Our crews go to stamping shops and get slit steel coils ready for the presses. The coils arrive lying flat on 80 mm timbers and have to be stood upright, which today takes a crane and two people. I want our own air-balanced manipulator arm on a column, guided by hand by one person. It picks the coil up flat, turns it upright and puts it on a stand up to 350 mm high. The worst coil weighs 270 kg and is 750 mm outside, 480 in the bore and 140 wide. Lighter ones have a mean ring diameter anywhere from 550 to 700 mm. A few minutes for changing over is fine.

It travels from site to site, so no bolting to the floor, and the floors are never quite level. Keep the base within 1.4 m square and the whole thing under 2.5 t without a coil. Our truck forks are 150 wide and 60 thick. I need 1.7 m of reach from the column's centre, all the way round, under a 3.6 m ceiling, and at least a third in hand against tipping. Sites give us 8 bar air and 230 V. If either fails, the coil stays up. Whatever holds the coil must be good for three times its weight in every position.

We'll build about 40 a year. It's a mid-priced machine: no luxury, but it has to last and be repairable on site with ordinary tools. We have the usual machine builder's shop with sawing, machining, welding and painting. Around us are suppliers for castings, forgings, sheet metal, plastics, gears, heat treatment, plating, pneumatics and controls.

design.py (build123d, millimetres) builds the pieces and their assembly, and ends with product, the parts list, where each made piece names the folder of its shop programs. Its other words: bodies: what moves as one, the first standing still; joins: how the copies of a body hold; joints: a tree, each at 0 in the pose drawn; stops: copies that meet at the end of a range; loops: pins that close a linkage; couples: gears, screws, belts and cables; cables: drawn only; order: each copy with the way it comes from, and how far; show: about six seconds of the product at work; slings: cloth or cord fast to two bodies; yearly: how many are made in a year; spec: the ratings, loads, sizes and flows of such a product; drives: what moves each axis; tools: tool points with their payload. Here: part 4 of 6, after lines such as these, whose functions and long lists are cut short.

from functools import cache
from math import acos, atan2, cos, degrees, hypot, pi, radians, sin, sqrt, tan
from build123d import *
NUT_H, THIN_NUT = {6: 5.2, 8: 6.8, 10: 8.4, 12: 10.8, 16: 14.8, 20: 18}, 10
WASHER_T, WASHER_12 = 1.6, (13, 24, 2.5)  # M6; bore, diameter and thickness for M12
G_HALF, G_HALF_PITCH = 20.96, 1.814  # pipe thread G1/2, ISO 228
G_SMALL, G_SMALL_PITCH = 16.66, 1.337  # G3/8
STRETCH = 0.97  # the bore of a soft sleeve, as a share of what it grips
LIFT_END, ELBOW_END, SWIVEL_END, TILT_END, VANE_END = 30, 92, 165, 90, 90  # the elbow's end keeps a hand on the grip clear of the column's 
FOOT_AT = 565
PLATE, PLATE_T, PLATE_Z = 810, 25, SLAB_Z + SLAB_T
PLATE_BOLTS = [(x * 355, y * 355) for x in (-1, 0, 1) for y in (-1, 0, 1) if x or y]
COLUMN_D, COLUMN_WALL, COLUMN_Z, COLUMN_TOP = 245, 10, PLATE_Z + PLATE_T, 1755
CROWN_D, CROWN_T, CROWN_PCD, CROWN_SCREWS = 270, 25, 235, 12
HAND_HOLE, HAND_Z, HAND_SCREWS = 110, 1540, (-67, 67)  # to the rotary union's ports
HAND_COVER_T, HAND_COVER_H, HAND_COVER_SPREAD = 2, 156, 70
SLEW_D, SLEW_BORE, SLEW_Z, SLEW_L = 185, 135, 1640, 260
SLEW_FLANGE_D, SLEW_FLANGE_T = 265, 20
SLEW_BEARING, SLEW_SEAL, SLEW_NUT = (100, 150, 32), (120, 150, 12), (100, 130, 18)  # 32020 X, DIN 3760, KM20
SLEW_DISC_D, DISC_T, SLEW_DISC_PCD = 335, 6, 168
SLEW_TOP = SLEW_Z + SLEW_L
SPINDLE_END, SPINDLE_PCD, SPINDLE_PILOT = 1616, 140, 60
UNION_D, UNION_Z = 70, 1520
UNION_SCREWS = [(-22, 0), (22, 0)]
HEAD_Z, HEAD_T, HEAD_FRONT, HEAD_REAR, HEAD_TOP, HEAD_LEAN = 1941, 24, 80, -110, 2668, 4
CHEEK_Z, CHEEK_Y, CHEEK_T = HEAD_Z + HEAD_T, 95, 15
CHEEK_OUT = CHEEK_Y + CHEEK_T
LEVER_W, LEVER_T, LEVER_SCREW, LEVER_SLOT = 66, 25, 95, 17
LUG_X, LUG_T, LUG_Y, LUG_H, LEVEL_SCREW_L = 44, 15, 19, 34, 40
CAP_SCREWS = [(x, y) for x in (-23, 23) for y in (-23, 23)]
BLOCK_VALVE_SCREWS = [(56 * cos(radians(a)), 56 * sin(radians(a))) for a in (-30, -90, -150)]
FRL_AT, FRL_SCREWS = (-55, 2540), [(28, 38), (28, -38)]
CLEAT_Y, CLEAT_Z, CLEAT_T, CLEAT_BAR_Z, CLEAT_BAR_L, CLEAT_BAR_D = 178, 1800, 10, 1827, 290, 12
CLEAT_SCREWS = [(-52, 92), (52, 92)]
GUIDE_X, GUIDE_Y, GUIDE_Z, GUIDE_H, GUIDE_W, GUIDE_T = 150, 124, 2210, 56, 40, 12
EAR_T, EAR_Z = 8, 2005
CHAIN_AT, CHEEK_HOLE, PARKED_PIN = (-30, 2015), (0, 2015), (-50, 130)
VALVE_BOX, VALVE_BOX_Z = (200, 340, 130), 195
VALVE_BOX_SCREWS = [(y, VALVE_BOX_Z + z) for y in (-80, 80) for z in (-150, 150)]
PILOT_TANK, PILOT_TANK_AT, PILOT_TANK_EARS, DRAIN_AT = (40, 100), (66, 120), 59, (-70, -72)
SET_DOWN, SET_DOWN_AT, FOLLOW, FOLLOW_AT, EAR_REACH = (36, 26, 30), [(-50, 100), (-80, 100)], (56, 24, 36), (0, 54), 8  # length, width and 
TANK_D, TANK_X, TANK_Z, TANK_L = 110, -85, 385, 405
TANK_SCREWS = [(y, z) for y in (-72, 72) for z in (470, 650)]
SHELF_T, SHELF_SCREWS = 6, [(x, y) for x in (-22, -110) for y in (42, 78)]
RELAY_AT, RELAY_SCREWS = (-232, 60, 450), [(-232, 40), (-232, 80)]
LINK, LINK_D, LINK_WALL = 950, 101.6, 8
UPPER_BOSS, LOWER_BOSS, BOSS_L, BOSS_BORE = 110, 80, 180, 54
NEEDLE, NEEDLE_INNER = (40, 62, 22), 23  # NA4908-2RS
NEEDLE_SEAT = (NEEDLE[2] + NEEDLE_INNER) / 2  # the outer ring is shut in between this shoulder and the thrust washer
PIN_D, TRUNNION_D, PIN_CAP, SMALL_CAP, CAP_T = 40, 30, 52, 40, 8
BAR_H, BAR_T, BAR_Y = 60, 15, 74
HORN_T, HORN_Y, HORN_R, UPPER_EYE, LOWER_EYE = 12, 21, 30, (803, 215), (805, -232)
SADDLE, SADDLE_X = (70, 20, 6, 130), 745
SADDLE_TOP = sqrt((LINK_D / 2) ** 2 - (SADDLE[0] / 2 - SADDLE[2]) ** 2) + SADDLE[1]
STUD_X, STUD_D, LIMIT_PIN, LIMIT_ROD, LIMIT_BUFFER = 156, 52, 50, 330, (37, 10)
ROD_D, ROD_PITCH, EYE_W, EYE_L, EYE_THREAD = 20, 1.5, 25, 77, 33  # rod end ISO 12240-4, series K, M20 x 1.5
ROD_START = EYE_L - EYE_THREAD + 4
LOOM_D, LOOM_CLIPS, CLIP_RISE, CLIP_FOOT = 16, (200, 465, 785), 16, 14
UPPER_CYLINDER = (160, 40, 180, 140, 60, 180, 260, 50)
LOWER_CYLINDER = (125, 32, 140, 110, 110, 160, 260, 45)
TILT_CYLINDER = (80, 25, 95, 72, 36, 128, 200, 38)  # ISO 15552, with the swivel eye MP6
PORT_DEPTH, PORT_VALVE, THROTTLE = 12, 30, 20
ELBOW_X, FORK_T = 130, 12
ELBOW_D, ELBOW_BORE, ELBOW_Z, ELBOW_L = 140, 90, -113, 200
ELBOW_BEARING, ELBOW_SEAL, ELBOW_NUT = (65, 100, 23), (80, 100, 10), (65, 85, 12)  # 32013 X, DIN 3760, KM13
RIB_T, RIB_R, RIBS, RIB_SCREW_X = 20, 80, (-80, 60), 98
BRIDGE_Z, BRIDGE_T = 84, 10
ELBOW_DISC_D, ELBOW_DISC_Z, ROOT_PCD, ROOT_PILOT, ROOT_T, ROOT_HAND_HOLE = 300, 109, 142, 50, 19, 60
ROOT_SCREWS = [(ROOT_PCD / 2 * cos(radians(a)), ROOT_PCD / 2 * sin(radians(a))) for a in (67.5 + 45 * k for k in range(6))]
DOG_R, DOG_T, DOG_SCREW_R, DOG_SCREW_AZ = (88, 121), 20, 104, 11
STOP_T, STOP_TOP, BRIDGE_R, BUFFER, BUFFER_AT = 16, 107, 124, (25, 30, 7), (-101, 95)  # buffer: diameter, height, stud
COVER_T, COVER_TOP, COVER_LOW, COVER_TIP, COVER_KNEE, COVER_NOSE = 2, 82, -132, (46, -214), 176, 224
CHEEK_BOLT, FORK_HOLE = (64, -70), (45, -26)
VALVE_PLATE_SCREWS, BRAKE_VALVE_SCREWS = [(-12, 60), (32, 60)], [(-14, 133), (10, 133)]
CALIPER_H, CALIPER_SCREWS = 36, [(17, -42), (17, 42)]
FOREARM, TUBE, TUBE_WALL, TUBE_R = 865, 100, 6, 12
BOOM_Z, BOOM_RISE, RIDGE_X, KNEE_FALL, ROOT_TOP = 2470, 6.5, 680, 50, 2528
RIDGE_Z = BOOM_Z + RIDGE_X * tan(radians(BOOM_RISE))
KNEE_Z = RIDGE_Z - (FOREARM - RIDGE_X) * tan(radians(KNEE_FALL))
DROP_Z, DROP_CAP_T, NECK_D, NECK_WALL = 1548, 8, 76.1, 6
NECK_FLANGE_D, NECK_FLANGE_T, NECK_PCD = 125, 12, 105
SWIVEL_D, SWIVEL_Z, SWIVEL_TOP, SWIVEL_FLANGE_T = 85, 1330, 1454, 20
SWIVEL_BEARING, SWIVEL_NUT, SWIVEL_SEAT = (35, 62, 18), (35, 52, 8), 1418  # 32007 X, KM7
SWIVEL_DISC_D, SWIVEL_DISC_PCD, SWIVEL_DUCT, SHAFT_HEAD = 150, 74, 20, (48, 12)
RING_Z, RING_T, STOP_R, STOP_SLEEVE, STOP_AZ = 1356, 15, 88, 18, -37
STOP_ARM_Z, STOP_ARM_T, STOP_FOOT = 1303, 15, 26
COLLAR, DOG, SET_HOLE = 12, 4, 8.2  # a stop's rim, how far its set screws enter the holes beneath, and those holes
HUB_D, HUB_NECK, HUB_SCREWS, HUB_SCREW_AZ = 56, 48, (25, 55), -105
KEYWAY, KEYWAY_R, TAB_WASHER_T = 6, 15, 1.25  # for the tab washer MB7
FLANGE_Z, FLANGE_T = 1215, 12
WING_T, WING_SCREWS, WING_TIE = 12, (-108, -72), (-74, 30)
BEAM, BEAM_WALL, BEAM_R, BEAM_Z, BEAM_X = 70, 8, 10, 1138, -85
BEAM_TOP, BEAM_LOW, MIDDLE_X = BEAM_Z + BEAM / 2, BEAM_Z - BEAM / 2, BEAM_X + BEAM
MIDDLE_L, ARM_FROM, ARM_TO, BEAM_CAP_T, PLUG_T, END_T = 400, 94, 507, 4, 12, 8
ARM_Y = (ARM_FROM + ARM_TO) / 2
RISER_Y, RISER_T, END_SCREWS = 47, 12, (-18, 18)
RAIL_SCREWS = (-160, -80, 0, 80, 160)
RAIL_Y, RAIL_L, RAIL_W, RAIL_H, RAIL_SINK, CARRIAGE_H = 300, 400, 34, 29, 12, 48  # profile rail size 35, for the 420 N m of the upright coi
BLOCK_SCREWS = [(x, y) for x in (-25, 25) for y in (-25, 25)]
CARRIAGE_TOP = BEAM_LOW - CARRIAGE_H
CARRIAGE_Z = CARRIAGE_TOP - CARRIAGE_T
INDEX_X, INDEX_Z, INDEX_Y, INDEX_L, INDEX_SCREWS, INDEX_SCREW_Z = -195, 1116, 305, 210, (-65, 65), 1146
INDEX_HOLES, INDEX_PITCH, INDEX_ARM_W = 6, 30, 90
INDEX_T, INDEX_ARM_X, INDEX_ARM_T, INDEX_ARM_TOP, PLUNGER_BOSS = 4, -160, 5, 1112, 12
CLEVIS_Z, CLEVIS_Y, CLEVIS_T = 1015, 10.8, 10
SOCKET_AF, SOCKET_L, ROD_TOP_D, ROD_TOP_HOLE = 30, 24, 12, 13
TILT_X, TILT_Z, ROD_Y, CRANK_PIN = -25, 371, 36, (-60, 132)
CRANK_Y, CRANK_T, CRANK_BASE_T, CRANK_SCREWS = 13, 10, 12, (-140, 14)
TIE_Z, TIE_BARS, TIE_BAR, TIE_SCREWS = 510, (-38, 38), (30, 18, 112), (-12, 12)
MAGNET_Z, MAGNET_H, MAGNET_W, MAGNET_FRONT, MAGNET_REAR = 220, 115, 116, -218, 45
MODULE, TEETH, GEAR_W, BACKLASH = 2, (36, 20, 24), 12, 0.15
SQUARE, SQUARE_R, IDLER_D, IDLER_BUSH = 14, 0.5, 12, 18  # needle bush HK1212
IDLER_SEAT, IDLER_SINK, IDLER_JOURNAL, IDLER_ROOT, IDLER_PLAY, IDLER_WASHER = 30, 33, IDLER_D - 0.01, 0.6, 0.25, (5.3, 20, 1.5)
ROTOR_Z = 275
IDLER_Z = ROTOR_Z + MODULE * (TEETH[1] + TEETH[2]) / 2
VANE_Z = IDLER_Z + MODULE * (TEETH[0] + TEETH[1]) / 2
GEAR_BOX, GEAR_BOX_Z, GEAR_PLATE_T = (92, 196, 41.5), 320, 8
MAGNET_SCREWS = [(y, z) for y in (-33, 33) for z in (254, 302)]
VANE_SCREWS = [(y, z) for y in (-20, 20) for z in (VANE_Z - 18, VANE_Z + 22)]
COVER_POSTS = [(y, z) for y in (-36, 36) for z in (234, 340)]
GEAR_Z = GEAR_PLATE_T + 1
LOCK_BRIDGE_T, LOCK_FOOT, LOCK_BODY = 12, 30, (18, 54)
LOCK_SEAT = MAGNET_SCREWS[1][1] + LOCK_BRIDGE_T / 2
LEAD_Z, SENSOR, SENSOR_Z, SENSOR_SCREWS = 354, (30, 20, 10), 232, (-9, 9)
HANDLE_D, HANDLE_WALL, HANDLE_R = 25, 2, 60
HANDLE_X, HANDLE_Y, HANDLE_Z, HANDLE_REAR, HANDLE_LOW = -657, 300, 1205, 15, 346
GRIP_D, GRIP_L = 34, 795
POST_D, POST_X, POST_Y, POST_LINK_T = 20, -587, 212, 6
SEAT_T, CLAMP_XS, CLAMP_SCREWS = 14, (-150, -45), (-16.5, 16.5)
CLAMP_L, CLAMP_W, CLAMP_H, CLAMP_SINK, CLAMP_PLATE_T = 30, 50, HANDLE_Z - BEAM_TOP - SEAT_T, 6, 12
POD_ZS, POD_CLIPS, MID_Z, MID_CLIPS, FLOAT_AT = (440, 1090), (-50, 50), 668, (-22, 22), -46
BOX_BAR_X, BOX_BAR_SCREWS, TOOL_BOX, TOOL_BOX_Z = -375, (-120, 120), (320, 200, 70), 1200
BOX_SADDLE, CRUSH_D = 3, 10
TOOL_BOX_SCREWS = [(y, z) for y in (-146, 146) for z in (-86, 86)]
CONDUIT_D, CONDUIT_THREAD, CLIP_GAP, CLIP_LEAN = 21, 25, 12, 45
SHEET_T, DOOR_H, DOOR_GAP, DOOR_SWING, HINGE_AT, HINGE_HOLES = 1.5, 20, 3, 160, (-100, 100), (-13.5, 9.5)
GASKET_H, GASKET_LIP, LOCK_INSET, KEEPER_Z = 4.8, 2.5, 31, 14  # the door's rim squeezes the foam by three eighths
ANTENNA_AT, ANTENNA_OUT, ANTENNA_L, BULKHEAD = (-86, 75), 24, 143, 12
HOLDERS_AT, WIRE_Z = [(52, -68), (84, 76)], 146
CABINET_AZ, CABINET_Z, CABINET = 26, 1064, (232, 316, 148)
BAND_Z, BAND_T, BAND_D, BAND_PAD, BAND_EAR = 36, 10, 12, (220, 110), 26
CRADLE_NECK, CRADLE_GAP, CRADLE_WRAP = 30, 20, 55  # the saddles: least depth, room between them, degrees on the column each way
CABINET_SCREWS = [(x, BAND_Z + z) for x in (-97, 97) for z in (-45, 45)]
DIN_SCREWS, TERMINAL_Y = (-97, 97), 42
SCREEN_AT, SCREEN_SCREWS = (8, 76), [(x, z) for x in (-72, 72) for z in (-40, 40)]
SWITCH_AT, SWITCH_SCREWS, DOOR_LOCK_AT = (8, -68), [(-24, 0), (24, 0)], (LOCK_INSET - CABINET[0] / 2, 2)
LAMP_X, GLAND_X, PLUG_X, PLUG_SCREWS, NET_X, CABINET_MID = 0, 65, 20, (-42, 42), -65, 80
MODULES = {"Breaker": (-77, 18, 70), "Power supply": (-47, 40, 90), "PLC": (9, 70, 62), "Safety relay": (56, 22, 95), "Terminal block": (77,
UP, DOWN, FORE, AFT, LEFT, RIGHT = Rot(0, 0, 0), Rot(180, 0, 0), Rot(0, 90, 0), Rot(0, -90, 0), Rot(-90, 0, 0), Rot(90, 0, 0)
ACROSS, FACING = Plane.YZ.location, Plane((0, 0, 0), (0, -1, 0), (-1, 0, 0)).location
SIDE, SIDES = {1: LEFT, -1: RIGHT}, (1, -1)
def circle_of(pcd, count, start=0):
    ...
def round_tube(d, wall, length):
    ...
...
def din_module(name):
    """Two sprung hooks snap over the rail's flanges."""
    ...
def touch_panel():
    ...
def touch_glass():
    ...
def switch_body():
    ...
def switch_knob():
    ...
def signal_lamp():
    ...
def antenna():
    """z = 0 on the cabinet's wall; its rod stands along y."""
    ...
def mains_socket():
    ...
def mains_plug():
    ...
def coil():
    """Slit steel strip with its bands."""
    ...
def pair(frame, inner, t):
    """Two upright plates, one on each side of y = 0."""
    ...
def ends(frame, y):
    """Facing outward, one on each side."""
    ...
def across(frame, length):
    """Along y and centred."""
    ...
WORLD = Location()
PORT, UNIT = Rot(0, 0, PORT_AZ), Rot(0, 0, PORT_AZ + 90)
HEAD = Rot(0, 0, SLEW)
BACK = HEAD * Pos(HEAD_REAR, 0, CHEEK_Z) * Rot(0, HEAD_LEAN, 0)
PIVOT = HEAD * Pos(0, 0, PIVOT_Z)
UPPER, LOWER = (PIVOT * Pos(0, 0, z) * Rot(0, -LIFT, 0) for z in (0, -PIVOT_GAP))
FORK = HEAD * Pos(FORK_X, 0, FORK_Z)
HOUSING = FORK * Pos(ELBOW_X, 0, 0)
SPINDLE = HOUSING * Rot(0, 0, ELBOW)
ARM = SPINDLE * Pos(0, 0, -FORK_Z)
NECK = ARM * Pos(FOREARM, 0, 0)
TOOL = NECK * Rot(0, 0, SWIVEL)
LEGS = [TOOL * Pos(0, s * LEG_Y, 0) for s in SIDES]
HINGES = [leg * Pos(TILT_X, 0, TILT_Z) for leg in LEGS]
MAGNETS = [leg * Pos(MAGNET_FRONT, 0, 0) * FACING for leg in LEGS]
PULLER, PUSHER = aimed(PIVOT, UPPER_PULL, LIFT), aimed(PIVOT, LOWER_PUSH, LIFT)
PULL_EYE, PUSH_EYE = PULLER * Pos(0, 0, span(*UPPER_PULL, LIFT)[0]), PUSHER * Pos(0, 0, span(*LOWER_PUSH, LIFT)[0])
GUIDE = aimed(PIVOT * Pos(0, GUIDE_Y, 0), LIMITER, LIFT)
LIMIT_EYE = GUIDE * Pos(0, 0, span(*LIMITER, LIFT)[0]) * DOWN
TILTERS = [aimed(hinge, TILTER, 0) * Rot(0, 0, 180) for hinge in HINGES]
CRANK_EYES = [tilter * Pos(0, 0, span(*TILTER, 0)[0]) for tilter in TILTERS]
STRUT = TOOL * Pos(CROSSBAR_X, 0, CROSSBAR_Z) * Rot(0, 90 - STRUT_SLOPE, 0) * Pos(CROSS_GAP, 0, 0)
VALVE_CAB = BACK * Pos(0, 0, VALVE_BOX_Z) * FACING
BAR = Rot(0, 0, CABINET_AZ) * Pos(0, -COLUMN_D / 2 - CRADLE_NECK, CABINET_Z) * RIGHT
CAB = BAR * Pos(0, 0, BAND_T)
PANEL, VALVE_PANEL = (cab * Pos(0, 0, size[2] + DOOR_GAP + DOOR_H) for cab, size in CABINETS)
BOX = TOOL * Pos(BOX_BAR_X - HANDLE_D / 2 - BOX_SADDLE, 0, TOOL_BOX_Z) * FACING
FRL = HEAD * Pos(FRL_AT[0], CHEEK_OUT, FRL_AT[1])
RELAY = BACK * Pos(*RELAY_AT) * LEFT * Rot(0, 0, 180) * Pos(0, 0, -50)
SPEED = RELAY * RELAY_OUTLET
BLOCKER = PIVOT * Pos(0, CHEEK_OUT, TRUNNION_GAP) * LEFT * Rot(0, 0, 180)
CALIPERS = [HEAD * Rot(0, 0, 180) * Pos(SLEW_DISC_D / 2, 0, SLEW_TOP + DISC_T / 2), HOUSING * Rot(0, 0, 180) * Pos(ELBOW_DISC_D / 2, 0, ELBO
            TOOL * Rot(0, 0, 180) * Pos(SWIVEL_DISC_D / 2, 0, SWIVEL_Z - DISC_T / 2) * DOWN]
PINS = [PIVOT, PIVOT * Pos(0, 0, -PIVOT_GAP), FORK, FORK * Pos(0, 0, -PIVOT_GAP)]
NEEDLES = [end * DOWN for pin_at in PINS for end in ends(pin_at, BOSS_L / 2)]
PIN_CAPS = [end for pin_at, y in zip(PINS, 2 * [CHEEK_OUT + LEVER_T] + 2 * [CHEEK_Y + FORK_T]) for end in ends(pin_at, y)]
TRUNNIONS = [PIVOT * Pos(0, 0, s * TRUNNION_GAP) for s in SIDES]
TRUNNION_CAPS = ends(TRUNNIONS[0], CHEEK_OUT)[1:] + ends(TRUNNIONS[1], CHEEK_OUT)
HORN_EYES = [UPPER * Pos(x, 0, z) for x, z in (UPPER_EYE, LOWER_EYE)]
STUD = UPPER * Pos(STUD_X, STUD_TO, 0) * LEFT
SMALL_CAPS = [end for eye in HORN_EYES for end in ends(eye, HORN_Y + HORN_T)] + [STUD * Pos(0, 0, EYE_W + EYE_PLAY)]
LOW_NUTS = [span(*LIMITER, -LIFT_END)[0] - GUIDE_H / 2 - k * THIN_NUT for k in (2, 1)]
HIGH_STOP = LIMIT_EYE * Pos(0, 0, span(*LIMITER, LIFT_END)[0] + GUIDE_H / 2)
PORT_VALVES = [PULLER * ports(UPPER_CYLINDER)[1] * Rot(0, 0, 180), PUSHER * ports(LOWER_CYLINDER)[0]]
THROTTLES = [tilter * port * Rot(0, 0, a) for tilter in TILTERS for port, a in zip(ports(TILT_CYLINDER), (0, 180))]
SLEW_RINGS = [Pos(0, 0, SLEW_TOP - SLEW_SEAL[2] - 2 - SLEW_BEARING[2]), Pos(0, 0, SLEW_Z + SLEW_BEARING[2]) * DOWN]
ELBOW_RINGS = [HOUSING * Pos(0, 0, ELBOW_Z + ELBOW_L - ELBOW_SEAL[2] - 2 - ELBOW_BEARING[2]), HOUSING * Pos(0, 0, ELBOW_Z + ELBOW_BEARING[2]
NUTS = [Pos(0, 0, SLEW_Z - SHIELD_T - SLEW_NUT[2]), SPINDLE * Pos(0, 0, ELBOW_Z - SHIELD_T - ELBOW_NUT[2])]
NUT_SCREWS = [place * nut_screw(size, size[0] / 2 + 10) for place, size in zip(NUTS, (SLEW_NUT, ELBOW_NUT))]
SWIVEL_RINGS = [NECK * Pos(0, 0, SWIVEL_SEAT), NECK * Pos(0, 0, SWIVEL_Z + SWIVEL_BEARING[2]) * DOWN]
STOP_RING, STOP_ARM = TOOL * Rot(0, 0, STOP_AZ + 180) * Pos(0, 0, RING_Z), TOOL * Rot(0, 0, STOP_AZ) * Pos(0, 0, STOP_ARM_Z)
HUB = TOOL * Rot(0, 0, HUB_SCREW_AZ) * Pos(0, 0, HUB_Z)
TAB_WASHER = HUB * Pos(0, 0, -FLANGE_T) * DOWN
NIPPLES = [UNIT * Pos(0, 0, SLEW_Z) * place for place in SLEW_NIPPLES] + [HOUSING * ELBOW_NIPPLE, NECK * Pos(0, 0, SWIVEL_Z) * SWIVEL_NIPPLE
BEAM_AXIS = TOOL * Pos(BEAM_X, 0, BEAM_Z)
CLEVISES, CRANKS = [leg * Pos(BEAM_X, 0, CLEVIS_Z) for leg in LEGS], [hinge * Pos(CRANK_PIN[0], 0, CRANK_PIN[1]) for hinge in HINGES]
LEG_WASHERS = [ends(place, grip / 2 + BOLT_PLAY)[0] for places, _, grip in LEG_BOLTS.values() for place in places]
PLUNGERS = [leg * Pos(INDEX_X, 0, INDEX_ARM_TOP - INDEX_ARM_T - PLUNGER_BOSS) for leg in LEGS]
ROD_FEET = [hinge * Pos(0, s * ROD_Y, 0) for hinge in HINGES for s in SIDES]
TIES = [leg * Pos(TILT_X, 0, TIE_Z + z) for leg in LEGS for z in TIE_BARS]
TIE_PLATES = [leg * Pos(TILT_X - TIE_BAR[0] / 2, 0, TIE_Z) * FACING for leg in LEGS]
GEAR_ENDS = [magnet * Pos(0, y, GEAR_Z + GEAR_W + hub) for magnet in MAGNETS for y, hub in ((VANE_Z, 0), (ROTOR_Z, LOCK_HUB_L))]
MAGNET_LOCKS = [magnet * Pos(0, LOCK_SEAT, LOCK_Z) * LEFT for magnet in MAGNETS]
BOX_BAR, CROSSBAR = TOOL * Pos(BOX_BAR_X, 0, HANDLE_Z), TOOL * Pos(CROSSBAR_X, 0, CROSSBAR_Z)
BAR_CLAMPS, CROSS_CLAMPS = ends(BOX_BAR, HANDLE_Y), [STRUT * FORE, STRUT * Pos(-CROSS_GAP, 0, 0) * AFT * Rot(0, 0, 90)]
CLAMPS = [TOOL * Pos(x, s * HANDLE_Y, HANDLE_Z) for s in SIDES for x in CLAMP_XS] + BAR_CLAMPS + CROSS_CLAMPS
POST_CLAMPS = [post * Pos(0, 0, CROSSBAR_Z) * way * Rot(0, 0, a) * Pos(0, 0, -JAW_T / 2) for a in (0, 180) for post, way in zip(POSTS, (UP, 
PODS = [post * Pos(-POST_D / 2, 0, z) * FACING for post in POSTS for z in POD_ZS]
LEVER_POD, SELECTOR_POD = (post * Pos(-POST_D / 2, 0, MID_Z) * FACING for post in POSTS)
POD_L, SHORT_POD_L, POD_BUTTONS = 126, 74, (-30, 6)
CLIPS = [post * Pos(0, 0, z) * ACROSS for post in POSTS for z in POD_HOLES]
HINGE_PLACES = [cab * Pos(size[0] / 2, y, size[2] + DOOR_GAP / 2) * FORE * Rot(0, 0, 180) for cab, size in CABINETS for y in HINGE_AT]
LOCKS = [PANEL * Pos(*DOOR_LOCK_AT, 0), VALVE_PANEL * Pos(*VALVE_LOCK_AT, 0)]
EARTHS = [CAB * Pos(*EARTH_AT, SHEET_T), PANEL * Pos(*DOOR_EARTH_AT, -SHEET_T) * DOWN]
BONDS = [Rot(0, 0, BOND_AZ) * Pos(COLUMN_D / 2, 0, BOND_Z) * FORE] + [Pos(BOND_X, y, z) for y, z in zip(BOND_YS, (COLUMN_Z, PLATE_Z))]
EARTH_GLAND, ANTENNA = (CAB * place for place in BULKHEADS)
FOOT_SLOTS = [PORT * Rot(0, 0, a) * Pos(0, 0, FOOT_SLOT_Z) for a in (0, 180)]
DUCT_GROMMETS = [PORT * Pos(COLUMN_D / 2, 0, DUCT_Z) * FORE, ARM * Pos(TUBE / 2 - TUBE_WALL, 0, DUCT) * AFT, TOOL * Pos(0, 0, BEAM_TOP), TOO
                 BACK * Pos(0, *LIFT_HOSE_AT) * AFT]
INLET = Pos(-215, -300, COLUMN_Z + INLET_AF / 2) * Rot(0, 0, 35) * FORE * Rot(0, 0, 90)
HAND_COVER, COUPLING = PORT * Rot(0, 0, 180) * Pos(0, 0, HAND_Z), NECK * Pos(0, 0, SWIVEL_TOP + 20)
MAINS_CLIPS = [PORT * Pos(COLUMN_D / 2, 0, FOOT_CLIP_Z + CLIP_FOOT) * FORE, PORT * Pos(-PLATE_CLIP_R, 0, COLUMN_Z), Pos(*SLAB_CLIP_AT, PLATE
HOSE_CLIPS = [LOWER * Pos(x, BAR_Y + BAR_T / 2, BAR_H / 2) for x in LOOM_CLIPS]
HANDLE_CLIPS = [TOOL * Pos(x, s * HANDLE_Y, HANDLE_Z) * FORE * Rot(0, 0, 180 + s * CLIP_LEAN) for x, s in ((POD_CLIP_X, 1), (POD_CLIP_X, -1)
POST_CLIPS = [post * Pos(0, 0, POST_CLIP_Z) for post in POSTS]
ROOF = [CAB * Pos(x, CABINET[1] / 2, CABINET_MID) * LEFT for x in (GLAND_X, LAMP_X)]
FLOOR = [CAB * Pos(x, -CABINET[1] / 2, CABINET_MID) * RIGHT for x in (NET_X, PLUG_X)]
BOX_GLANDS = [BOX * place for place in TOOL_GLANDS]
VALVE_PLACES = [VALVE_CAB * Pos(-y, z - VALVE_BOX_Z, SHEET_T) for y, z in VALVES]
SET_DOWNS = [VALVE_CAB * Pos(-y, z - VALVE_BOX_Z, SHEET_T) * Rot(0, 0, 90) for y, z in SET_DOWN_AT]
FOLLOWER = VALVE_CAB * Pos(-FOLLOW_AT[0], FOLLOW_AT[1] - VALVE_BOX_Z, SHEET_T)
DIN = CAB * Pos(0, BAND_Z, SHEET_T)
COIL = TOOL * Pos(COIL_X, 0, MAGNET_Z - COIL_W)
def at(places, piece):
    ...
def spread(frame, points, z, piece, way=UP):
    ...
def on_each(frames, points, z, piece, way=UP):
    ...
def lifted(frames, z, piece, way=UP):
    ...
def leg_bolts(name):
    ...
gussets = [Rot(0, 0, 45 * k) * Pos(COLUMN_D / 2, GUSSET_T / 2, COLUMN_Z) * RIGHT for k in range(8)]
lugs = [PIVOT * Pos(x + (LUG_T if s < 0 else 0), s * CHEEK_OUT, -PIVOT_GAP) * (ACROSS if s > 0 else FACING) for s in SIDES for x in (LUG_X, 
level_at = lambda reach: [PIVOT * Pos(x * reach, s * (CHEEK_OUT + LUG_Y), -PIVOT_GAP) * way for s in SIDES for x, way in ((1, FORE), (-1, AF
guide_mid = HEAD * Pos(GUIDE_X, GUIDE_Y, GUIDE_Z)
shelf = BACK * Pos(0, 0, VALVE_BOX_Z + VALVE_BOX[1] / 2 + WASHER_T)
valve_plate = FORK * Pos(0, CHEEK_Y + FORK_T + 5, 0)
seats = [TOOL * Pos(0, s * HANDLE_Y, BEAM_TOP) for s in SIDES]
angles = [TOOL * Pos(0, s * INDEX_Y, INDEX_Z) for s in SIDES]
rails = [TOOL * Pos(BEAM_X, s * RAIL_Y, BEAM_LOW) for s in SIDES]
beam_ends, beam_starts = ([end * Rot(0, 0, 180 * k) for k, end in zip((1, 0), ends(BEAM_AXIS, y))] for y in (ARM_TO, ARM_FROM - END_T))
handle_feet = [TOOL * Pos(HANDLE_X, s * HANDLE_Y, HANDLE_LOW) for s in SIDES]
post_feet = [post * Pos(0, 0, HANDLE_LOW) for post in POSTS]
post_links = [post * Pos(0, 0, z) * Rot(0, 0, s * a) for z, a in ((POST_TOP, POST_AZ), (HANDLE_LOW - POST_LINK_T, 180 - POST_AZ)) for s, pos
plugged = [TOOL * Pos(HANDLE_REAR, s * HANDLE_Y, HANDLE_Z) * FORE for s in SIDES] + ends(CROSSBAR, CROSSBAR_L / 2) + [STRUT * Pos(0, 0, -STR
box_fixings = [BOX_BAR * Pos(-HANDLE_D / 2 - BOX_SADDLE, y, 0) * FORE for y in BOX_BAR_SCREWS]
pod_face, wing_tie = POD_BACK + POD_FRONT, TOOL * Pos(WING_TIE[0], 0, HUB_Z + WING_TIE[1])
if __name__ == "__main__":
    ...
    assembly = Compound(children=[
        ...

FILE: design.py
        *spread(WORLD, [(x * FOOT_AT, y * FOOT_AT) for x in SIDES for y in SIDES], 0, levelling_foot()),  # Levelling foot
        Pos(0, 0, PLATE_Z) * make_foot_plate(),  # Foot plate-1
        PORT * Pos(0, 0, COLUMN_Z) * make_column_tube(),  # Column tube-1
        *at(gussets[1::2], make_long_gusset()),  # Long gusset
        *at(gussets[::2], make_short_gusset()),  # Short gusset
        UNIT * Pos(0, 0, COLUMN_TOP - CROWN_T) * make_column_flange(),  # Column flange-1
        *spread(WORLD, PLATE_BOLTS, COLUMN_Z, washer(17, 30, 3)),  # Column washer
        *spread(WORLD, PLATE_BOLTS, COLUMN_Z + 3, hex_bolt(16, 60)),  # Column bolt
        INLET * air_inlet(),  # Air inlet-1

        HAND_COVER * make_hand_cover(),  # Hand cover-1
        *[HAND_COVER * Pos(COLUMN_D / 2 + HAND_COVER_T, 0, z) * FORE * button_screw(5, 10) for z in HAND_SCREWS],  # Hand cover screw
        *at(FOOT_SLOTS, slot_grommet()),  # Slot grommet
        *at(MAINS_CLIPS, hose_clip(12)),  # Mains clip
        *at(HOSE_CLIPS, hose_clip(LOOM_D)),  # Loom clip
        *on_each(MAINS_CLIPS + HOSE_CLIPS, [(CLIP_FOOT, 0)], 2, button_screw(5, 10)),  # Clip screw
        UNIT * Pos(0, 0, SLEW_Z) * make_slew_housing(),  # Slew housing-1
        UNIT * Pos(0, 0, COLUMN_TOP) * make_slew_flange(),  # Slew flange-1
        *spread(UNIT, circle_of(CROWN_PCD, CROWN_SCREWS), COLUMN_TOP + SLEW_FLANGE_T, socket_screw(12, 40)),  # Slew flange screw
        *at(SLEW_RINGS, bearing_ring(SLEW_BEARING, True)),  # Slew bearing cup
        *at(SLEW_RINGS, bearing_ring(SLEW_BEARING, False)),  # Slew bearing cone
        Pos(0, 0, SLEW_TOP - SLEW_SEAL[2]) * shaft_seal(SLEW_SEAL),  # Slew seal-1
        Pos(0, 0, SLEW_Z) * DOWN * shield_ring(SLEW_BEARING),  # Slew shield-1
        *at(NIPPLES, grease_nipple()),  # Grease nipple
        UNIT * Pos(0, 0, SLEW_TOP) * make_slew_disc(),  # Slew disc-1
        *spread(UNIT, circle_of(SLEW_DISC_PCD, 6), SLEW_TOP + DISC_T, flat_screw(6, 16)),  # Slew disc screw
        HEAD * Pos(0, 0, SPINDLE_END) * make_slew_spindle(),  # Slew spindle-1
        NUTS[0] * lock_nut(SLEW_NUT, True),  # Slew lock nut-1
        UNIT * Pos(0, 0, UNION_Z) * union_body(),  # Union body-1
        Pos(0, 0, UNION_Z) * union_rotor(),  # Union rotor-1
        *spread(UNIT, circle_of(SLEW_DISC_PCD, 2), SLEW_Z, standoff(6, SLEW_Z - UNION_Z, 12), DOWN),  # Union standoff
        UNIT * Pos(0, 0, UNION_Z - 4) * make_union_stay(),  # Union stay-1
        *spread(UNIT, circle_of(SLEW_DISC_PCD, 2) + UNION_SCREWS, UNION_Z - 4, socket_screw(6, 14), DOWN),  # Union screw
        HEAD * Pos(0, 0, HEAD_Z) * make_head_base(),  # Head base-1
        *at(pair(PIVOT, CHEEK_Y, CHEEK_T), make_head_cheek()),  # Head cheek
        BACK * ACROSS * make_head_back(),  # Head back-1
        *at(lugs, make_level_lug()),  # Level lug
        HEAD * Pos(HEAD_FRONT, CHEEK_OUT, GUIDE_Z) * make_guide_web(),  # Guide web-1
        *at(pair(guide_mid, GUIDE_W / 2 + 1, GUIDE_T), make_guide_cheek()),  # Guide cheek
        *at([HEAD * Pos(HEAD_FRONT, (EAR_T - CHEEK_T) / 2 - CHEEK_Y, EAR_Z) * RIGHT, ARM * Rot(0, 0, 180) * Pos(TUBE / 2, EAR_T / 2, BOOM_Z + 14) * RIGHT], make_sling_ear()),  # Sling ear
        *spread(HEAD, circle_of(SPINDLE_PCD, 8, 22.5), CHEEK_Z, socket_screw(16, 50)),  # Head screw
        HEAD * Pos(0, 0, HEAD_Z - CLEAT_T) * make_cleat_plate(),  # Cleat plate-1
        *spread(HEAD, CLEAT_SCREWS, HEAD_Z - CLEAT_T, socket_screw(8, 20), DOWN),  # Cleat screw
        HEAD * Pos(0, CLEAT_Y, CLEAT_Z) * make_cleat_post(),  # Cleat post-1
        HEAD * Pos(-CLEAT_BAR_L / 2, CLEAT_Y, CLEAT_BAR_Z) * FORE * make_cleat_bar(),  # Cleat bar-1
        HEAD * Pos(*PARKED_PIN, HEAD_Z) * parked_pin(),  # Parked pin-1
        HEAD * Pos(CHAIN_AT[0], CHEEK_OUT, CHAIN_AT[1]) * LEFT * button_screw(6, 12),  # Chain screw-1
        *at(CALIPERS, caliper()),  # Caliper
        *spread(CALIPERS[0], CALIPER_SCREWS, CALIPER_H / 2, make_caliper_post()),  # Caliper post
        *spread(CALIPERS[0], CALIPER_SCREWS, -CALIPER_H / 2, socket_screw(6, 70), DOWN),  # Slew caliper screw
        *spread(CALIPERS[1], CALIPER_SCREWS, CALIPER_H / 2, socket_screw(6, 45)),  # Elbow caliper screw
        *spread(CALIPERS[2], CALIPER_SCREWS, -CALIPER_H / 2, socket_screw(6, 50), DOWN),  # Swivel caliper screw
        *at(pair(PIVOT, CHEEK_OUT, LEVER_T), make_level_lever()),  # Level lever
        *at(ends(PIVOT * Pos(0, 0, -LEVER_SCREW), CHEEK_OUT + LEVER_T), hex_bolt(10, LEVER_T + CHEEK_T)),  # Lever bolt
        *at(level_at(LEVER_W / 2 + LEVEL_SCREW_L), hex_bolt(12, LEVEL_SCREW_L)),  # Levelling screw
        *at(level_at(LUG_X + LUG_T), nut(12, 6)),  # Levelling nut
        UPPER * make_upper_tube(),  # Upper tube-1
        *at([across(UPPER * Pos(x, 0, 0), BOSS_L) for x in (0, LINK)], make_upper_boss()),  # Upper boss
        *at([UPPER * way * Pos(SADDLE_X, 0, -SADDLE_TOP) for way in (DOWN, UP)], make_horn_saddle()),  # Horn saddle
        *at(pair(UPPER, HORN_Y, HORN_T), make_upper_horn()),  # Upper horn
        *at(pair(UPPER, HORN_Y, HORN_T), make_lower_horn()),  # Lower horn
        STUD * Pos(0, 0, -STUD_L) * make_limit_stud(),  # Limit stud-1
        STUD * make_limit_pin(),  # Limit pin-1
        *at(pair(LOWER * Pos(LINK / 2, 0, 0), BAR_Y, BAR_T), make_lower_bar()),  # Lower bar
        *at([across(LOWER * Pos(x, 0, 0), BOSS_L) for x in (0, LINK)], make_lower_boss()),  # Lower boss
        *lifted(NEEDLES, NEEDLE_SEAT - NEEDLE[2], bearing_ring(NEEDLE, True, False)),  # Pivot bearing outer
        *at(NEEDLES, bearing_ring((*NEEDLE[:2], NEEDLE_INNER), False, False)),  # Pivot bearing inner
        *at([across(place, BOSS_L - 2 * NEEDLE_INNER) for place in PINS], make_pivot_sleeve()),  # Pivot sleeve
        *at([end for place in PINS for end in ends(place, BOSS_L / 2)], make_thrust_washer()),  # Thrust washer
        *at([across(place, HEAD_PIN_L) for place in PINS[:2]], make_head_pin()),  # Head pin
        *at([across(place, ELBOW_PIN_L) for place in PINS[2:]], make_elbow_pin()),  # Elbow pin
        *at(PIN_CAPS, make_pin_cap()),  # Pin cap
        *lifted(PIN_CAPS, CAP_T, flat_screw(10, 25)),  # Pin cap screw
        PULLER * cylinder_barrel(UPPER_CYLINDER, LIFT_EYE),  # Upper cylinder-1
        PULL_EYE * piston_rod(UPPER_CYLINDER, LIFT_ROD_EYE, span(*UPPER_PULL, LIFT_END)[0]),  # Upper piston rod-1
        PULLER * bellows(UPPER_CYLINDER, UPPER_PULL),  # Upper bellows-1
        PULLER * top_sensor(),  # Top sensor-1
        PUSHER * cylinder_barrel(LOWER_CYLINDER, LIFT_EYE),  # Lower cylinder-1
        PUSH_EYE * piston_rod(LOWER_CYLINDER, LIFT_ROD_EYE, span(*LOWER_PUSH, -LIFT_END)[0]),  # Lower piston rod-1
        PUSHER * bellows(LOWER_CYLINDER, LOWER_PUSH),  # Lower bellows-1
        *at(PORT_VALVES, port_valve(G_HALF, PORT_VALVE, GAUGE_TAPS)),  # Port valve
        *at([across(place, 2 * CHEEK_OUT) for place in TRUNNIONS], make_trunnion_pin()),  # Trunnion pin
        *at([end for place in TRUNNIONS for end in ends(place, CHEEK_Y - TRUNNION_SLEEVE)], make_trunnion_sleeve()),  # Trunnion sleeve
        *at(TRUNNION_CAPS, make_trunnion_cap()),  # Trunnion cap
        *on_each(TRUNNION_CAPS, CAP_SCREWS, 6, socket_screw(6, 16)),  # Trunnion cap screw
        *lifted(TRUNNION_CAPS, 6, button_screw(8, 20)),  # Trunnion screw
        *at([across(eye, 2 * (HORN_Y + HORN_T)) for eye in HORN_EYES], make_horn_pin()),  # Horn pin
        *at(SMALL_CAPS, make_small_cap()),  # Small cap
        *lifted(SMALL_CAPS, CAP_T, flat_screw(8, 20)),  # Small cap screw
        GUIDE * make_guide_block(),  # Guide block-1
        across(GUIDE, GUIDE_PIN_L) * make_guide_pin(),  # Guide pin-1
        *at([LIMIT_EYE] + ROD_FEET, rod_end()),  # Rod end
        LIMIT_EYE * Pos(0, 0, ROD_START) * DOWN * plain_rod(ROD_D, LIMIT_ROD),  # Limit rod-1
        *[LIMIT_EYE * Pos(0, 0, z) * nut(ROD_D, THIN_NUT) for z in LOW_NUTS],  # Low limit nut
        HIGH_STOP * washer(ROD_D * STRETCH, *LIMIT_BUFFER),  # Limit buffer-1
        HIGH_STOP * Pos(0, 0, LIMIT_BUFFER[1]) * washer(21, 37, 3),  # Limit washer-1
        *[HIGH_STOP * Pos(0, 0, LIMIT_BUFFER[1] + 3 + k * NUT_H[ROD_D]) * nut(ROD_D) for k in (0, 1)],  # High limit nut
        *lifted([LIMIT_EYE] + ROD_FEET, EYE_L, nut(ROD_D, THIN_NUT)),  # Rod end nut
        BLOCKER * blocking_valve(),  # Blocking valve-1
        *spread(BLOCKER, BLOCK_VALVE_SCREWS, 8, socket_screw(6, 20)),  # Blocking valve screw
        FRL * service_unit(),  # Service unit-1
        FRL * Pos(0, FRL_Y, 24) * shut_off_knob(),  # Shut-off knob-1
        FRL * Pos(FILTER_X, FRL_Y, -26) * filter_bowl(),  # Filter bowl-1
        *[FRL * Pos(x, 3, z) * LEFT * socket_screw(6, 16) for x, z in FRL_SCREWS],  # Service unit screw
        VALVE_CAB * make_valve_cabinet(),  # Valve cabinet-1
        *spread(VALVE_CAB, [(-y, z - VALVE_BOX_Z) for y, z in VALVE_BOX_SCREWS], SHEET_T, socket_screw(6, 10)),  # Valve cabinet screw
        *at(VALVE_PLACES[:2], panel_valve(True)),  # Balance regulator
        VALVE_PLACES[2] * panel_valve(False),  # Selector valve-1
        VALVE_CAB * Pos(-PILOT_TANK_AT[0], PILOT_TANK_AT[1] - VALVE_BOX_Z, SHEET_T) * pilot_tank(),  # Pilot reservoir-1
        *at(SET_DOWNS, eared_block(SET_DOWN)),  # Set-down switch
        FOLLOWER * eared_block(FOLLOW),  # Follow valve-1
        *spread(VALVE_CAB, [(-y, z - VALVE_BOX_Z) for y, z in VALVE_SCREWS], SHEET_T + 4, socket_screw(6, 14)),  # Valve screw
        VALVE_CAB * DRAIN * drain_cock(),  # Drain cock-1
        VALVE_CAB * DRAIN * Pos(0, 0, -SHEET_T) * DOWN * nut(16, 8),  # Drain nut-1
        VALVE_PANEL * DOWN * make_valve_door(),  # Valve door-1
        *at([VALVE_CAB * place for place in GROMMETS] + DUCT_GROMMETS, grommet()),  # Grommet
        shelf * make_relay_shelf(),  # Relay shelf-1
        *spread(shelf, SHELF_SCREWS, SHELF_T, socket_screw(6, 16)),  # Shelf screw
        *spread(shelf, SHELF_SCREWS, -WASHER_T, washer(6.4, 12, WASHER_T)),  # Shelf washer
        *spread(shelf, SHELF_SCREWS, -WASHER_T - SHEET_T, nut(6), DOWN),  # Shelf nut
        RELAY * relay_valve(),  # Relay valve-1
        SPEED * speed_valve(),  # Speed valve-1
        *spread(shelf, RELAY_SCREWS, 0, flat_screw(6, 16), DOWN),  # Relay screw
        BACK * Pos(TANK_X, 0, TANK_Z) * reservoir(),  # Reservoir-1
        *[BACK * Pos(-4, y, z) * AFT * socket_screw(6, 14) for y, z in TANK_SCREWS],  # Reservoir screw
        BACK * Pos(TANK_X, 0, TANK_Z + TANK_L + 10) * safety_valve(),  # Safety valve-1
        *at(pair(FORK, CHEEK_Y, FORK_T), make_elbow_cheek()),  # Elbow cheek
        *at(ends(FORK * Pos(CHEEK_BOLT[0], 0, CHEEK_BOLT[1]), CHEEK_Y + FORK_T), hex_bolt(8, 10)),  # Cheek bolt
        *at([HOUSING * Pos(0, 0, z) for z in RIBS], make_elbow_rib()),  # Elbow rib
        HOUSING * Pos(0, 0, ELBOW_Z) * make_elbow_housing(),  # Elbow housing-1
        FORK * Pos(0, 0, BRIDGE_Z) * make_elbow_bridge(),  # Elbow bridge-1
        HOUSING * Pos(0, STOP_T / 2, 0) * RIGHT * make_elbow_stop(),  # Elbow stop-1
        *at(ends(HOUSING * Pos(BUFFER_AT[0], 0, BUFFER_AT[1]), STOP_T / 2), elbow_buffer()),  # Elbow buffer
        *at(ELBOW_RINGS, bearing_ring(ELBOW_BEARING, True)),  # Elbow bearing cup
        *at(ELBOW_RINGS, bearing_ring(ELBOW_BEARING, False)),  # Elbow bearing cone
        HOUSING * Pos(0, 0, ELBOW_Z + ELBOW_L - ELBOW_SEAL[2]) * shaft_seal(ELBOW_SEAL),  # Elbow seal-1
        HOUSING * Pos(0, 0, ELBOW_Z) * DOWN * shield_ring(ELBOW_BEARING),  # Elbow shield-1
        SPINDLE * make_elbow_spindle(),  # Elbow spindle-1
        NUTS[1] * lock_nut(ELBOW_NUT, True),  # Elbow lock nut-1
        *at(NUT_SCREWS, set_screw(6, 10)),  # Nut set screw
        SPINDLE * Pos(0, 0, ELBOW_DISC_Z) * make_elbow_disc(),  # Elbow disc-1
        *spread(ARM, ROOT_SCREWS, ROOT_Z + ROOT_T, socket_screw(12, 40)),  # Root screw
        SPINDLE * Pos(0, 0, ELBOW_DISC_Z - DOG_T) * make_stop_dog(),  # Stop dog-1
        *spread(SPINDLE, DOG_SCREWS, ELBOW_DISC_Z + DISC_T, hex_bolt(12, 25)),  # Dog bolt
        FORK * make_elbow_cover(),  # Elbow cover-1
        FORK * make_cover_floor(),  # Cover floor-1
        *at([end for z in RIBS for end in ends(FORK * Pos(RIB_SCREW_X, 0, z + RIB_T / 2), RIB_R + COVER_T)], button_screw(5, 10)),  # Cover screw
        valve_plate * RIGHT * make_valve_plate(),  # Valve plate-1
        *[valve_plate * Pos(x, 0, z) * LEFT * button_screw(8, 16) for x, z in VALVE_PLATE_SCREWS],  # Valve plate screw
        valve_plate * Pos(0, 0, BRAKE_VALVE_SCREWS[0][1]) * LEFT * brake_valve(),  # Brake valve-1
        *[valve_plate * Pos(x, 20, z) * LEFT * socket_screw(4, 25) for x, z in BRAKE_VALVE_SCREWS],  # Brake valve screw
        ARM * Pos(0, 0, ROOT_Z) * make_root_flange(),  # Root flange-1
        ARM * Pos(0, 0, ROOT_Z + ROOT_T) * make_root_tube(),  # Root tube-1
        ARM * Pos(0, 0, ROOT_TOP) * make_root_cap(),  # Root cap-1
        ARM * Pos(0, 0, ROOT_TOP + 4) * hand_plug(),  # Root plug-1
        ARM * Pos(RIDGE_X, 0, RIDGE_Z) * Rot(0, 90 - BOOM_RISE, 0) * Pos(0, 0, -BOOM_L) * make_boom(),  # Boom-1
        ARM * Pos(RIDGE_X, 0, RIDGE_Z) * Rot(0, 90 + KNEE_FALL, 0) * make_knee(),  # Knee-1
        NECK * Pos(0, 0, KNEE_Z) * Rot(0, 180, 0) * make_drop(),  # Drop-1
        NECK * Pos(0, 0, DROP_Z - DROP_CAP_T) * make_drop_cap(),  # Drop cap-1
        NECK * Pos(0, 0, SWIVEL_TOP + NECK_FLANGE_T) * make_neck(),  # Neck-1
        NECK * Pos(0, 0, SWIVEL_TOP) * make_neck_flange(),  # Neck flange-1
        COUPLING * loom_coupling(),  # Loom coupling-1
        *spread(NECK, circle_of(NECK_PCD, 6, 30), SWIVEL_TOP + NECK_FLANGE_T, hex_bolt(8, 45)),  # Neck bolt
        *spread(NECK, circle_of(NECK_PCD, 6, 30), SWIVEL_TOP - SWIVEL_FLANGE_T, nylon_nut(8), DOWN),  # Neck nut
        NECK * Pos(0, 0, SWIVEL_Z) * make_swivel_housing(),  # Swivel housing-1
        *at(SWIVEL_RINGS, bearing_ring(SWIVEL_BEARING, True)),  # Swivel bearing cup
        *at(SWIVEL_RINGS, bearing_ring(SWIVEL_BEARING, False)),  # Swivel bearing cone
        *lifted(SWIVEL_RINGS, SWIVEL_BEARING[2], shield_ring(SWIVEL_BEARING)),  # Swivel shield
        HUB * Pos(0, 0, SHAFT_END - HUB_Z) * make_swivel_shaft(),  # Swivel shaft-1
        TAB_WASHER * tab_washer(),  # Tab washer-1
        TAB_WASHER * Pos(0, 0, TAB_WASHER_T) * lock_nut(SWIVEL_NUT),  # Swivel lock nut-1
        NECK * Pos(0, 0, SWIVEL_Z) * DOWN * make_swivel_disc(),  # Swivel disc-1
        *spread(NECK, circle_of(SWIVEL_DISC_PCD, 4), SWIVEL_Z - DISC_T, flat_screw(5, 16), DOWN),  # Swivel disc screw
        STOP_RING * make_stop_ring(),  # Stop ring-1
        STOP_ARM * make_stop_arm(),  # Stop arm-1
        *at([STOP_RING * place for place in RING_SCREWS] + [STOP_ARM * place for place in ARM_SCREWS], set_screw(8, COLLAR + DOG)),  # Stop set screw
        STOP_ARM * Pos(STOP_R, 0, STOP_ARM_T) * make_stop_pin(),  # Stop pin-1
        STOP_ARM * Pos(STOP_R, 0, 0) * DOWN * socket_screw(10, 30),  # Stop pin screw-1
        STOP_ARM * Pos(STOP_R, 0, STOP_ARM_T + STOP_FOOT) * stop_sleeve(),  # Stop sleeve-1
        HUB * make_tool_hub(),  # Tool hub-1
        *[HUB * Pos(KEYWAY_R + 12, 0, z) * FORE * dog_screw() for z in HUB_SCREWS],  # Hub set screw
        TOOL * Pos(0, 0, FLANGE_Z) * make_tool_flange(),  # Tool flange-1
        *at(pair(TOOL * Pos(0, 0, BEAM_TOP), RISER_Y, RISER_T), make_riser()),  # Riser
        *at(pair(TOOL * Pos(0, 0, HUB_Z), WING_GAP / 2, WING_T), make_caliper_wing()),  # Caliper wing
        across(wing_tie, WING_GAP) * standoff(6, WING_GAP),  # Wing tie-1
        *at(ends(wing_tie, WING_GAP / 2 + WING_T), hex_bolt(6, 25)),  # Wing tie bolt
        *spread(TOOL, WING_FEET, FLANGE_Z, socket_screw(6, 25), DOWN),  # Wing screw
        TOOL * Pos(MIDDLE_X, 0, BEAM_Z) * make_beam_middle(),  # Beam middle-1
        BEAM_AXIS * Pos(0, ARM_Y, 0) * make_left_beam_arm(),  # Left beam arm-1
        BEAM_AXIS * Pos(0, -ARM_Y, 0) * make_right_beam_arm(),  # Right beam arm-1
        TOOL * Pos(MIDDLE_X, MIDDLE_L / 2, BEAM_Z) * LEFT * make_beam_cap(),  # Beam cap-1
        *at(beam_starts, make_stop_cap()),  # Stop cap
        TOOL * Pos(MIDDLE_X, -MIDDLE_L / 2, BEAM_Z) * RIGHT * make_cable_cap(),  # Cable cap-1
        *lifted(beam_ends, -PLUG_T, make_beam_plug()),  # Beam plug
        *at(beam_ends, make_end_plate()),  # End plate
        *on_each(beam_ends, [(0, z) for z in END_SCREWS], END_T, button_screw(8, 20)),  # End plate screw
        *at(seats, make_clamp_seat()),  # Clamp seat

        *at(angles, make_index_angle()),  # Index angle
        *[angle * Pos(BEAM_X - BEAM / 2 - INDEX_T, y, INDEX_SCREW_Z - INDEX_Z) * AFT * button_screw(8, 12) for angle in angles for y in INDEX_SCREWS],  # Index angle screw
        *at(rails, profile_rail()),  # Profile rail
        *on_each(rails, [(0, y) for y in RAIL_SCREWS], RAIL_SINK - RAIL_H, socket_screw(8, 25), DOWN),  # Rail screw
        *on_each(LEGS, [(BEAM_X, 0)], BEAM_LOW, rail_block()),  # Rail block
        *lifted(LEGS, CARRIAGE_Z, make_carriage_plate()),  # Carriage plate
        *on_each(LEGS, [(BEAM_X + x, y) for x, y in BLOCK_SCREWS], CARRIAGE_Z, socket_screw(8, 20), DOWN),  # Carriage screw
        *lifted(LEGS, CARRIAGE_TOP, make_index_arm()),  # Index arm
        *at([plate for leg in LEGS for plate in pair(leg * Pos(0, 0, CARRIAGE_TOP), INDEX_ARM_W / 2 - INDEX_ARM_T, INDEX_ARM_T)], make_index_gusset()),  # Index gusset
        *at(PLUNGERS, make_plunger_boss()),  # Plunger boss
        *at(PLUNGERS, index_plunger()),  # Index plunger
        *at([lug for place in CLEVISES for lug in pair(place, CLEVIS_Y, CLEVIS_T)], make_clevis_lug()),  # Clevis lug
        *lifted(ROD_FEET, LEG_ROD_Z - TILT_Z, make_leg_rod()),  # Leg rod
        *lifted(ROD_FEET, CARRIAGE_Z - SOCKET_L - TILT_Z, make_rod_socket()),  # Rod socket
        *lifted(ROD_FEET, CARRIAGE_TOP - TILT_Z, washer(*WASHER_12)),  # Leg top washer
        *lifted(ROD_FEET, CARRIAGE_TOP + WASHER_12[2] - TILT_Z, nylon_nut(ROD_TOP_D)),  # Leg top nut
        *at(TIES, make_tie_bar()),  # Tie bar
        *at([end for tie in TIES for end in ends(tie, TIE_BAR[2] / 2)], set_screw(6, 10)),  # Tie set screw
        *at(TIE_PLATES, make_tie_plate()),  # Tie plate
        *on_each(TIE_PLATES, [(y, z) for y in TIE_SCREWS for z in TIE_BARS], 6, flat_screw(6, 16)),  # Tie screw
        *at(TILTERS, cylinder_barrel(TILT_CYLINDER, TILT_EYE, True)),  # Tilt cylinder
        *at(CRANK_EYES, piston_rod(TILT_CYLINDER, TILT_ROD_EYE, span(*TILTER, 0)[0])),  # Tilt piston rod
        *at(THROTTLES, port_valve(G_SMALL, THROTTLE, [CROSS_TAP])),  # Tilt throttle
        *leg_bolts("Clevis"),  # Clevis bolt
        *leg_bolts("Tilt"),  # Tilt bolt
        *leg_bolts("Crank"),  # Crank bolt
        *at(LEG_WASHERS[:2], washer(*WASHER_12)),  # Clevis washer
        *lifted(LEG_WASHERS[:2], WASHER_12[2], nylon_nut(12)),  # Clevis nut
        *at(LEG_WASHERS[2:], washer(17, 30, 3)),  # Leg washer
        *lifted(LEG_WASHERS[2:], 3, nylon_nut(16)),  # Leg nut
        *lifted(LEGS, MAGNET_Z + MAGNET_H, make_crank_base()),  # Crank base
        *at([cheek for hinge in HINGES for cheek in pair(hinge, CRANK_Y, CRANK_T)], make_crank_cheek()),  # Crank cheek
        *on_each(LEGS, [(x, 0) for x in CRANK_SCREWS], CRANK_Z, socket_screw(12, 30)),  # Crank screw
        *at(MAGNETS, magnet_body()),  # Magnet body
        *at(MAGNETS, magnet_cap()),  # Magnet cap
        *on_each(MAGNETS, [(0, ROTOR_Z)], 0, magnet_rotor()),  # Magnet rotor
        *at(MAGNETS, make_gear_plate()),  # Gear plate
        *on_each(MAGNETS, MAGNET_SCREWS[::2] + VANE_SCREWS, GEAR_PLATE_T, flat_screw(6, 16)),  # Gear plate screw
        *on_each(MAGNETS, [(0, VANE_Z)], 0, vane_housing()),  # Vane housing
        *on_each(MAGNETS, [(0, VANE_Z)], 0, vane()),  # Vane
        *on_each(MAGNETS, [(0, VANE_Z)], GEAR_Z, make_vane_gear()),  # Vane gear
        *on_each(MAGNETS, [(0, IDLER_Z)], GEAR_Z, make_idler_gear(), Rot(0, 0, 180 / TEETH[1])),  # Idler gear
        *on_each(MAGNETS, [(0, IDLER_Z)], GEAR_Z, sleeve(IDLER_BUSH, IDLER_D, GEAR_W)),  # Idler bush
        *on_each(MAGNETS, [(0, ROTOR_Z)], GEAR_Z, make_rotor_gear()),  # Rotor gear
        *on_each(MAGNETS, [(0, IDLER_Z)], 0, make_idler_pin()),  # Idler pin
        *on_each(MAGNETS, [(0, IDLER_Z)], IDLER_TOP, washer(*IDLER_WASHER)),  # Idler washer
        *on_each(MAGNETS, [(0, IDLER_Z)], IDLER_TOP + IDLER_WASHER[2], button_screw(5, 8)),  # Idler screw
        *at(GEAR_ENDS, washer(6.4, 24, 2)),  # Gear washer
        *lifted(GEAR_ENDS, 2, button_screw(6, 12)),  # Gear screw
        *on_each(MAGNETS, [(0, ROTOR_Z)], GEAR_Z + GEAR_W, make_lock_hub()),  # Lock hub
        *on_each(MAGNETS, [(0, LOCK_SEAT)], 0, make_lock_bridge(), RIGHT),  # Lock bridge
        *on_each(MAGNETS, MAGNET_SCREWS[1::2], LOCK_FOOT, socket_screw(6, 40)),  # Lock bridge screw
        *at(MAGNET_LOCKS, lock_body()),  # Lock body
        *at(MAGNET_LOCKS, lock_pin()),  # Lock pin
        *on_each(MAGNETS, [(0, SENSOR_Z)], GEAR_PLATE_T, coil_sensor()),  # Coil sensor
        *on_each(MAGNETS, [(x, SENSOR_Z + 3) for x in SENSOR_SCREWS], GEAR_PLATE_T + SENSOR[2], socket_screw(4, 16)),  # Sensor screw
        *on_each(MAGNETS, COVER_POSTS, GEAR_PLATE_T, standoff(5, GEAR_BOX[2] - SHEET_T, 7)),  # Cover standoff
        *on_each(MAGNETS, [(0, GEAR_BOX_Z)], GEAR_PLATE_T + GEAR_BOX[2], make_gear_cover(), Rot(0, 180, 0)),  # Gear cover
        *on_each(MAGNETS, COVER_POSTS, GEAR_PLATE_T + GEAR_BOX[2], socket_screw(5, 10)),  # Gear cover screw
        *spread(TOOL, [(HANDLE_REAR, s * HANDLE_Y) for s in SIDES], HANDLE_Z, make_handle_tube()),  # Handle tube
        *at([clamp * way for way in (DOWN, UP) for clamp in CLAMPS], clamp_half()),  # Clamp shell
        *on_each(CLAMPS, [(0, y) for y in CLAMP_SCREWS], CLAMP_H - CLAMP_SINK, socket_screw(6, 40)),  # Clamp screw
        *lifted(handle_feet, 4, round_tube(GRIP_D, (GRIP_D - HANDLE_D * STRETCH) / 2, GRIP_L)),  # Grip
        *at(post_feet, make_pod_post()),  # Pod post
        *at(post_links, make_post_link()),  # Post link
        *at(handle_feet, tube_insert(HANDLE_D)),  # Handle insert
        *lifted(handle_feet + post_feet, -POST_LINK_T, button_screw(6, 20), DOWN),  # Link screw
        STRUT * make_strut(),  # Strut-1
        across(CROSSBAR, CROSSBAR_L) * make_crossbar(),  # Crossbar-1
        across(BOX_BAR, BOX_BAR_L) * make_box_bar(),  # Box bar-1
        *lifted(BAR_CLAMPS, -CLAMP_H - CLAMP_PLATE_T, make_bar_plate()),  # Bar plate
        CROSS_CLAMPS[0] * Pos(0, 0, -CLAMP_H - CLAMP_PLATE_T) * make_cross_plate(),  # Cross plate-1
        *at(POST_CLAMPS, make_post_clamp()),  # Post clamp
        *[jaw * JAW_SCREW * socket_screw(6, 30) for jaw in POST_CLAMPS],  # Post clamp screw
        *at(plugged, tube_plug()),  # Tube plug
        *at(HANDLE_CLIPS[:2], conduit_clip(HANDLE_D, LOOM_D)),  # Handle conduit clip
        HANDLE_CLIPS[2] * conduit_clip(HANDLE_D, CONDUIT_D),  # Main conduit clip-1
        *at(POST_CLIPS, conduit_clip(POST_D, LOOM_D)),  # Post conduit clip
        *at(PODS, pod_base(POD_L, POD_CLIPS)),  # Pod base
        *at(PODS, pod_lid(POD_L, POD_BUTTONS)),  # Pod lid
        *on_each(PODS, [(0, y) for y in POD_BUTTONS], pod_face, push_button()),  # Pod button
        SELECTOR_POD * pod_base(SHORT_POD_L, MID_CLIPS),  # Selector base-1
        SELECTOR_POD * pod_lid(SHORT_POD_L, (-6,)),  # Selector lid-1
        SELECTOR_POD * Pos(0, -6, pod_face) * Rot(0, 0, 45) * push_button(True),  # Selector knob-1
        LEVER_POD * lever_valve(),  # Lever valve-1
        LEVER_POD * valve_lever(),  # Valve lever-1
        *at(CLIPS, pod_clip()),  # Pod clip
        *lifted(CLIPS, 15, button_screw(5, 35)),  # Pod screw
        BOX * tool_box(),  # Tool box-1
        *at(box_fixings, box_saddle()),  # Box saddle
        *at(box_fixings, washer(6.4, CRUSH_D, BOX_SADDLE + HANDLE_D)),  # Box spacer
        *lifted(box_fixings, BOX_SADDLE + HANDLE_D, washer(6.4, 12, WASHER_T)),  # Box washer
        *lifted(box_fixings, BOX_SADDLE + HANDLE_D + WASHER_T, socket_screw(6, 45)),  # Tool box screw
        BOX * Pos(0, ISLAND_SCREWS[0][1], 16) * valve_island(),  # Valve island-1
        *spread(BOX, ISLAND_SCREWS, 22, socket_screw(5, 16)),  # Island screw
        BOX * tool_box_lid(),  # Tool box lid-1
        *spread(BOX, TOOL_BOX_SCREWS, TOOL_BOX[2] + BOX_LID - 20, socket_screw(5, 20)),  # Lid screw
        BOX * Pos(0, 0, TOOL_BOX[2] + BOX_LID) * legend_plate(),  # Legend plate-1
        BOX * Pos(0, 0, TOOL_BOX[2] + BOX_LID + 1.5) * push_button(),  # Grip lamp-1
        *at(BOX_GLANDS[:3], gland(CONDUIT_D - 2, CONDUIT_THREAD)),  # Large gland
        *lifted(BOX_GLANDS[:3], -BOX_WALL, conduit_nut(), DOWN),  # Large gland nut
        *at(BOX_GLANDS[3:], gland(15)),  # Gland
        *at([ROOF[0], FLOOR[0]], gland(8)),  # Cable gland
        *lifted(BOX_GLANDS[3:], -BOX_WALL, nut(20, 10), DOWN),  # Gland nut
        *lifted(ROOF + FLOOR[:1], -SHEET_T, nut(20, 10), DOWN),  # Panel nut
        BAR * make_cabinet_bar(),  # Cabinet bar-1
        *at(pair(BAR * Pos(0, BAND_Z, 0) * DOWN, CRADLE_GAP / 2, BAND_T), make_cabinet_saddle()),  # Cabinet saddle
        Rot(0, 0, CABINET_AZ) * Pos(0, 0, CABINET_Z + BAND_Z) * u_bolt(),  # U-bolt-1
        *spread(BAR, [(s * BAND_X, BAND_Z) for s in SIDES], BAND_T, washer(*WASHER_12)),  # U-bolt washer
        *spread(BAR, [(s * BAND_X, BAND_Z) for s in SIDES], BAND_T + WASHER_12[2], nylon_nut(12)),  # U-bolt nut
        CAB * make_control_cabinet(),  # Control cabinet-1
        *spread(CAB, CABINET_SCREWS, SHEET_T, socket_screw(6, 10)),  # Cabinet screw
        DIN * din_rail(),  # Mounting rail-1
        *spread(DIN, [(x, 0) for x in DIN_SCREWS], 1, socket_screw(6, 12)),  # Mounting rail screw
        DIN * Pos(MODULES["Breaker"][0], 0, 0) * din_module("Breaker"),  # Breaker-1
        DIN * Pos(MODULES["Power supply"][0], 0, 0) * din_module("Power supply"),  # Power supply-1
        DIN * Pos(MODULES["PLC"][0], 0, 0) * din_module("PLC"),  # PLC-1
        DIN * Pos(MODULES["Safety relay"][0], 0, 0) * din_module("Safety relay"),  # Safety relay-1
        DIN * Pos(MODULES["Terminal block"][0], 0, 0) * din_module("Terminal block"),  # Terminal block-1
        ROOF[1] * signal_lamp(),  # Signal lamp-1
        FLOOR[1] * mains_socket(),  # Mains socket-1
        FLOOR[1] * mains_plug(),  # Mains plug-1
        *spread(FLOOR[1], [(x, 0) for x in PLUG_SCREWS], -SHEET_T, socket_screw(4, 8), DOWN),  # Socket screw
        PANEL * DOWN * make_control_door(),  # Control door-1
        PANEL * Pos(*SCREEN_AT, 0) * touch_panel(),  # Touch panel-1
        PANEL * Pos(*SCREEN_AT, 0) * touch_glass(),  # Touch glass-1
        PANEL * Pos(*SWITCH_AT, 0) * switch_body(),  # Stop switch-1
        PANEL * Pos(*SWITCH_AT, 0) * switch_knob(),  # Stop knob-1
        *spread(PANEL, [(ax + x, az + z) for (ax, az), points in ((SCREEN_AT, SCREEN_SCREWS), (SWITCH_AT, SWITCH_SCREWS)) for x, z in points], -SHEET_T, socket_screw(4, 8), DOWN),  # Panel screw
        *at(LOCKS, door_lock()),  # Door lock
        *lifted(LOCKS, -SHEET_T, nut(16, 8), DOWN),  # Door lock nut
        *at(LOCKS, lock_insert()),  # Lock insert
        *lifted(LOCKS, -LOCK_GRIP - CAM_T, lock_cam()),  # Lock cam
        *lifted(LOCKS, -LOCK_GRIP - CAM_T, button_screw(5, 8), DOWN),  # Cam screw
        *on_each(LOCKS, [(SHEET_T - LOCK_INSET, 0)], -LOCK_GRIP, make_lock_keeper()),  # Lock keeper
        CAB * Pos(0, 0, CABINET[2]) * door_gasket(CABINET),  # Control gasket-1
        VALVE_CAB * Pos(0, 0, VALVE_BOX[2]) * door_gasket(VALVE_BOX),  # Valve gasket-1
        *at(HINGE_PLACES, hinge_half(False)),  # Hinge leaf
        *at(HINGE_PLACES, hinge_half(True)),  # Hinge flap
        *on_each(HINGE_PLACES, [(x, 0) for x in HINGE_HOLES], 2, tapping_screw()),  # Hinge screw
        *spread(PANEL, HOLDERS_AT, -SHEET_T, wire_holder(), DOWN),  # Cable tie
        *at(EARTHS + BONDS, earth_stud()),  # Earth stud
        *lifted(EARTHS + BONDS, 2, nylon_nut(6)),  # Earth nut
        EARTH_GLAND * gland(4, BULKHEAD),  # Earth gland-1
        ANTENNA * antenna(),  # Antenna-1
        *lifted([EARTH_GLAND, ANTENNA], -SHEET_T, nut(BULKHEAD, 6), DOWN),  # Bulkhead nut
        COIL * coil(),  # Coil-1
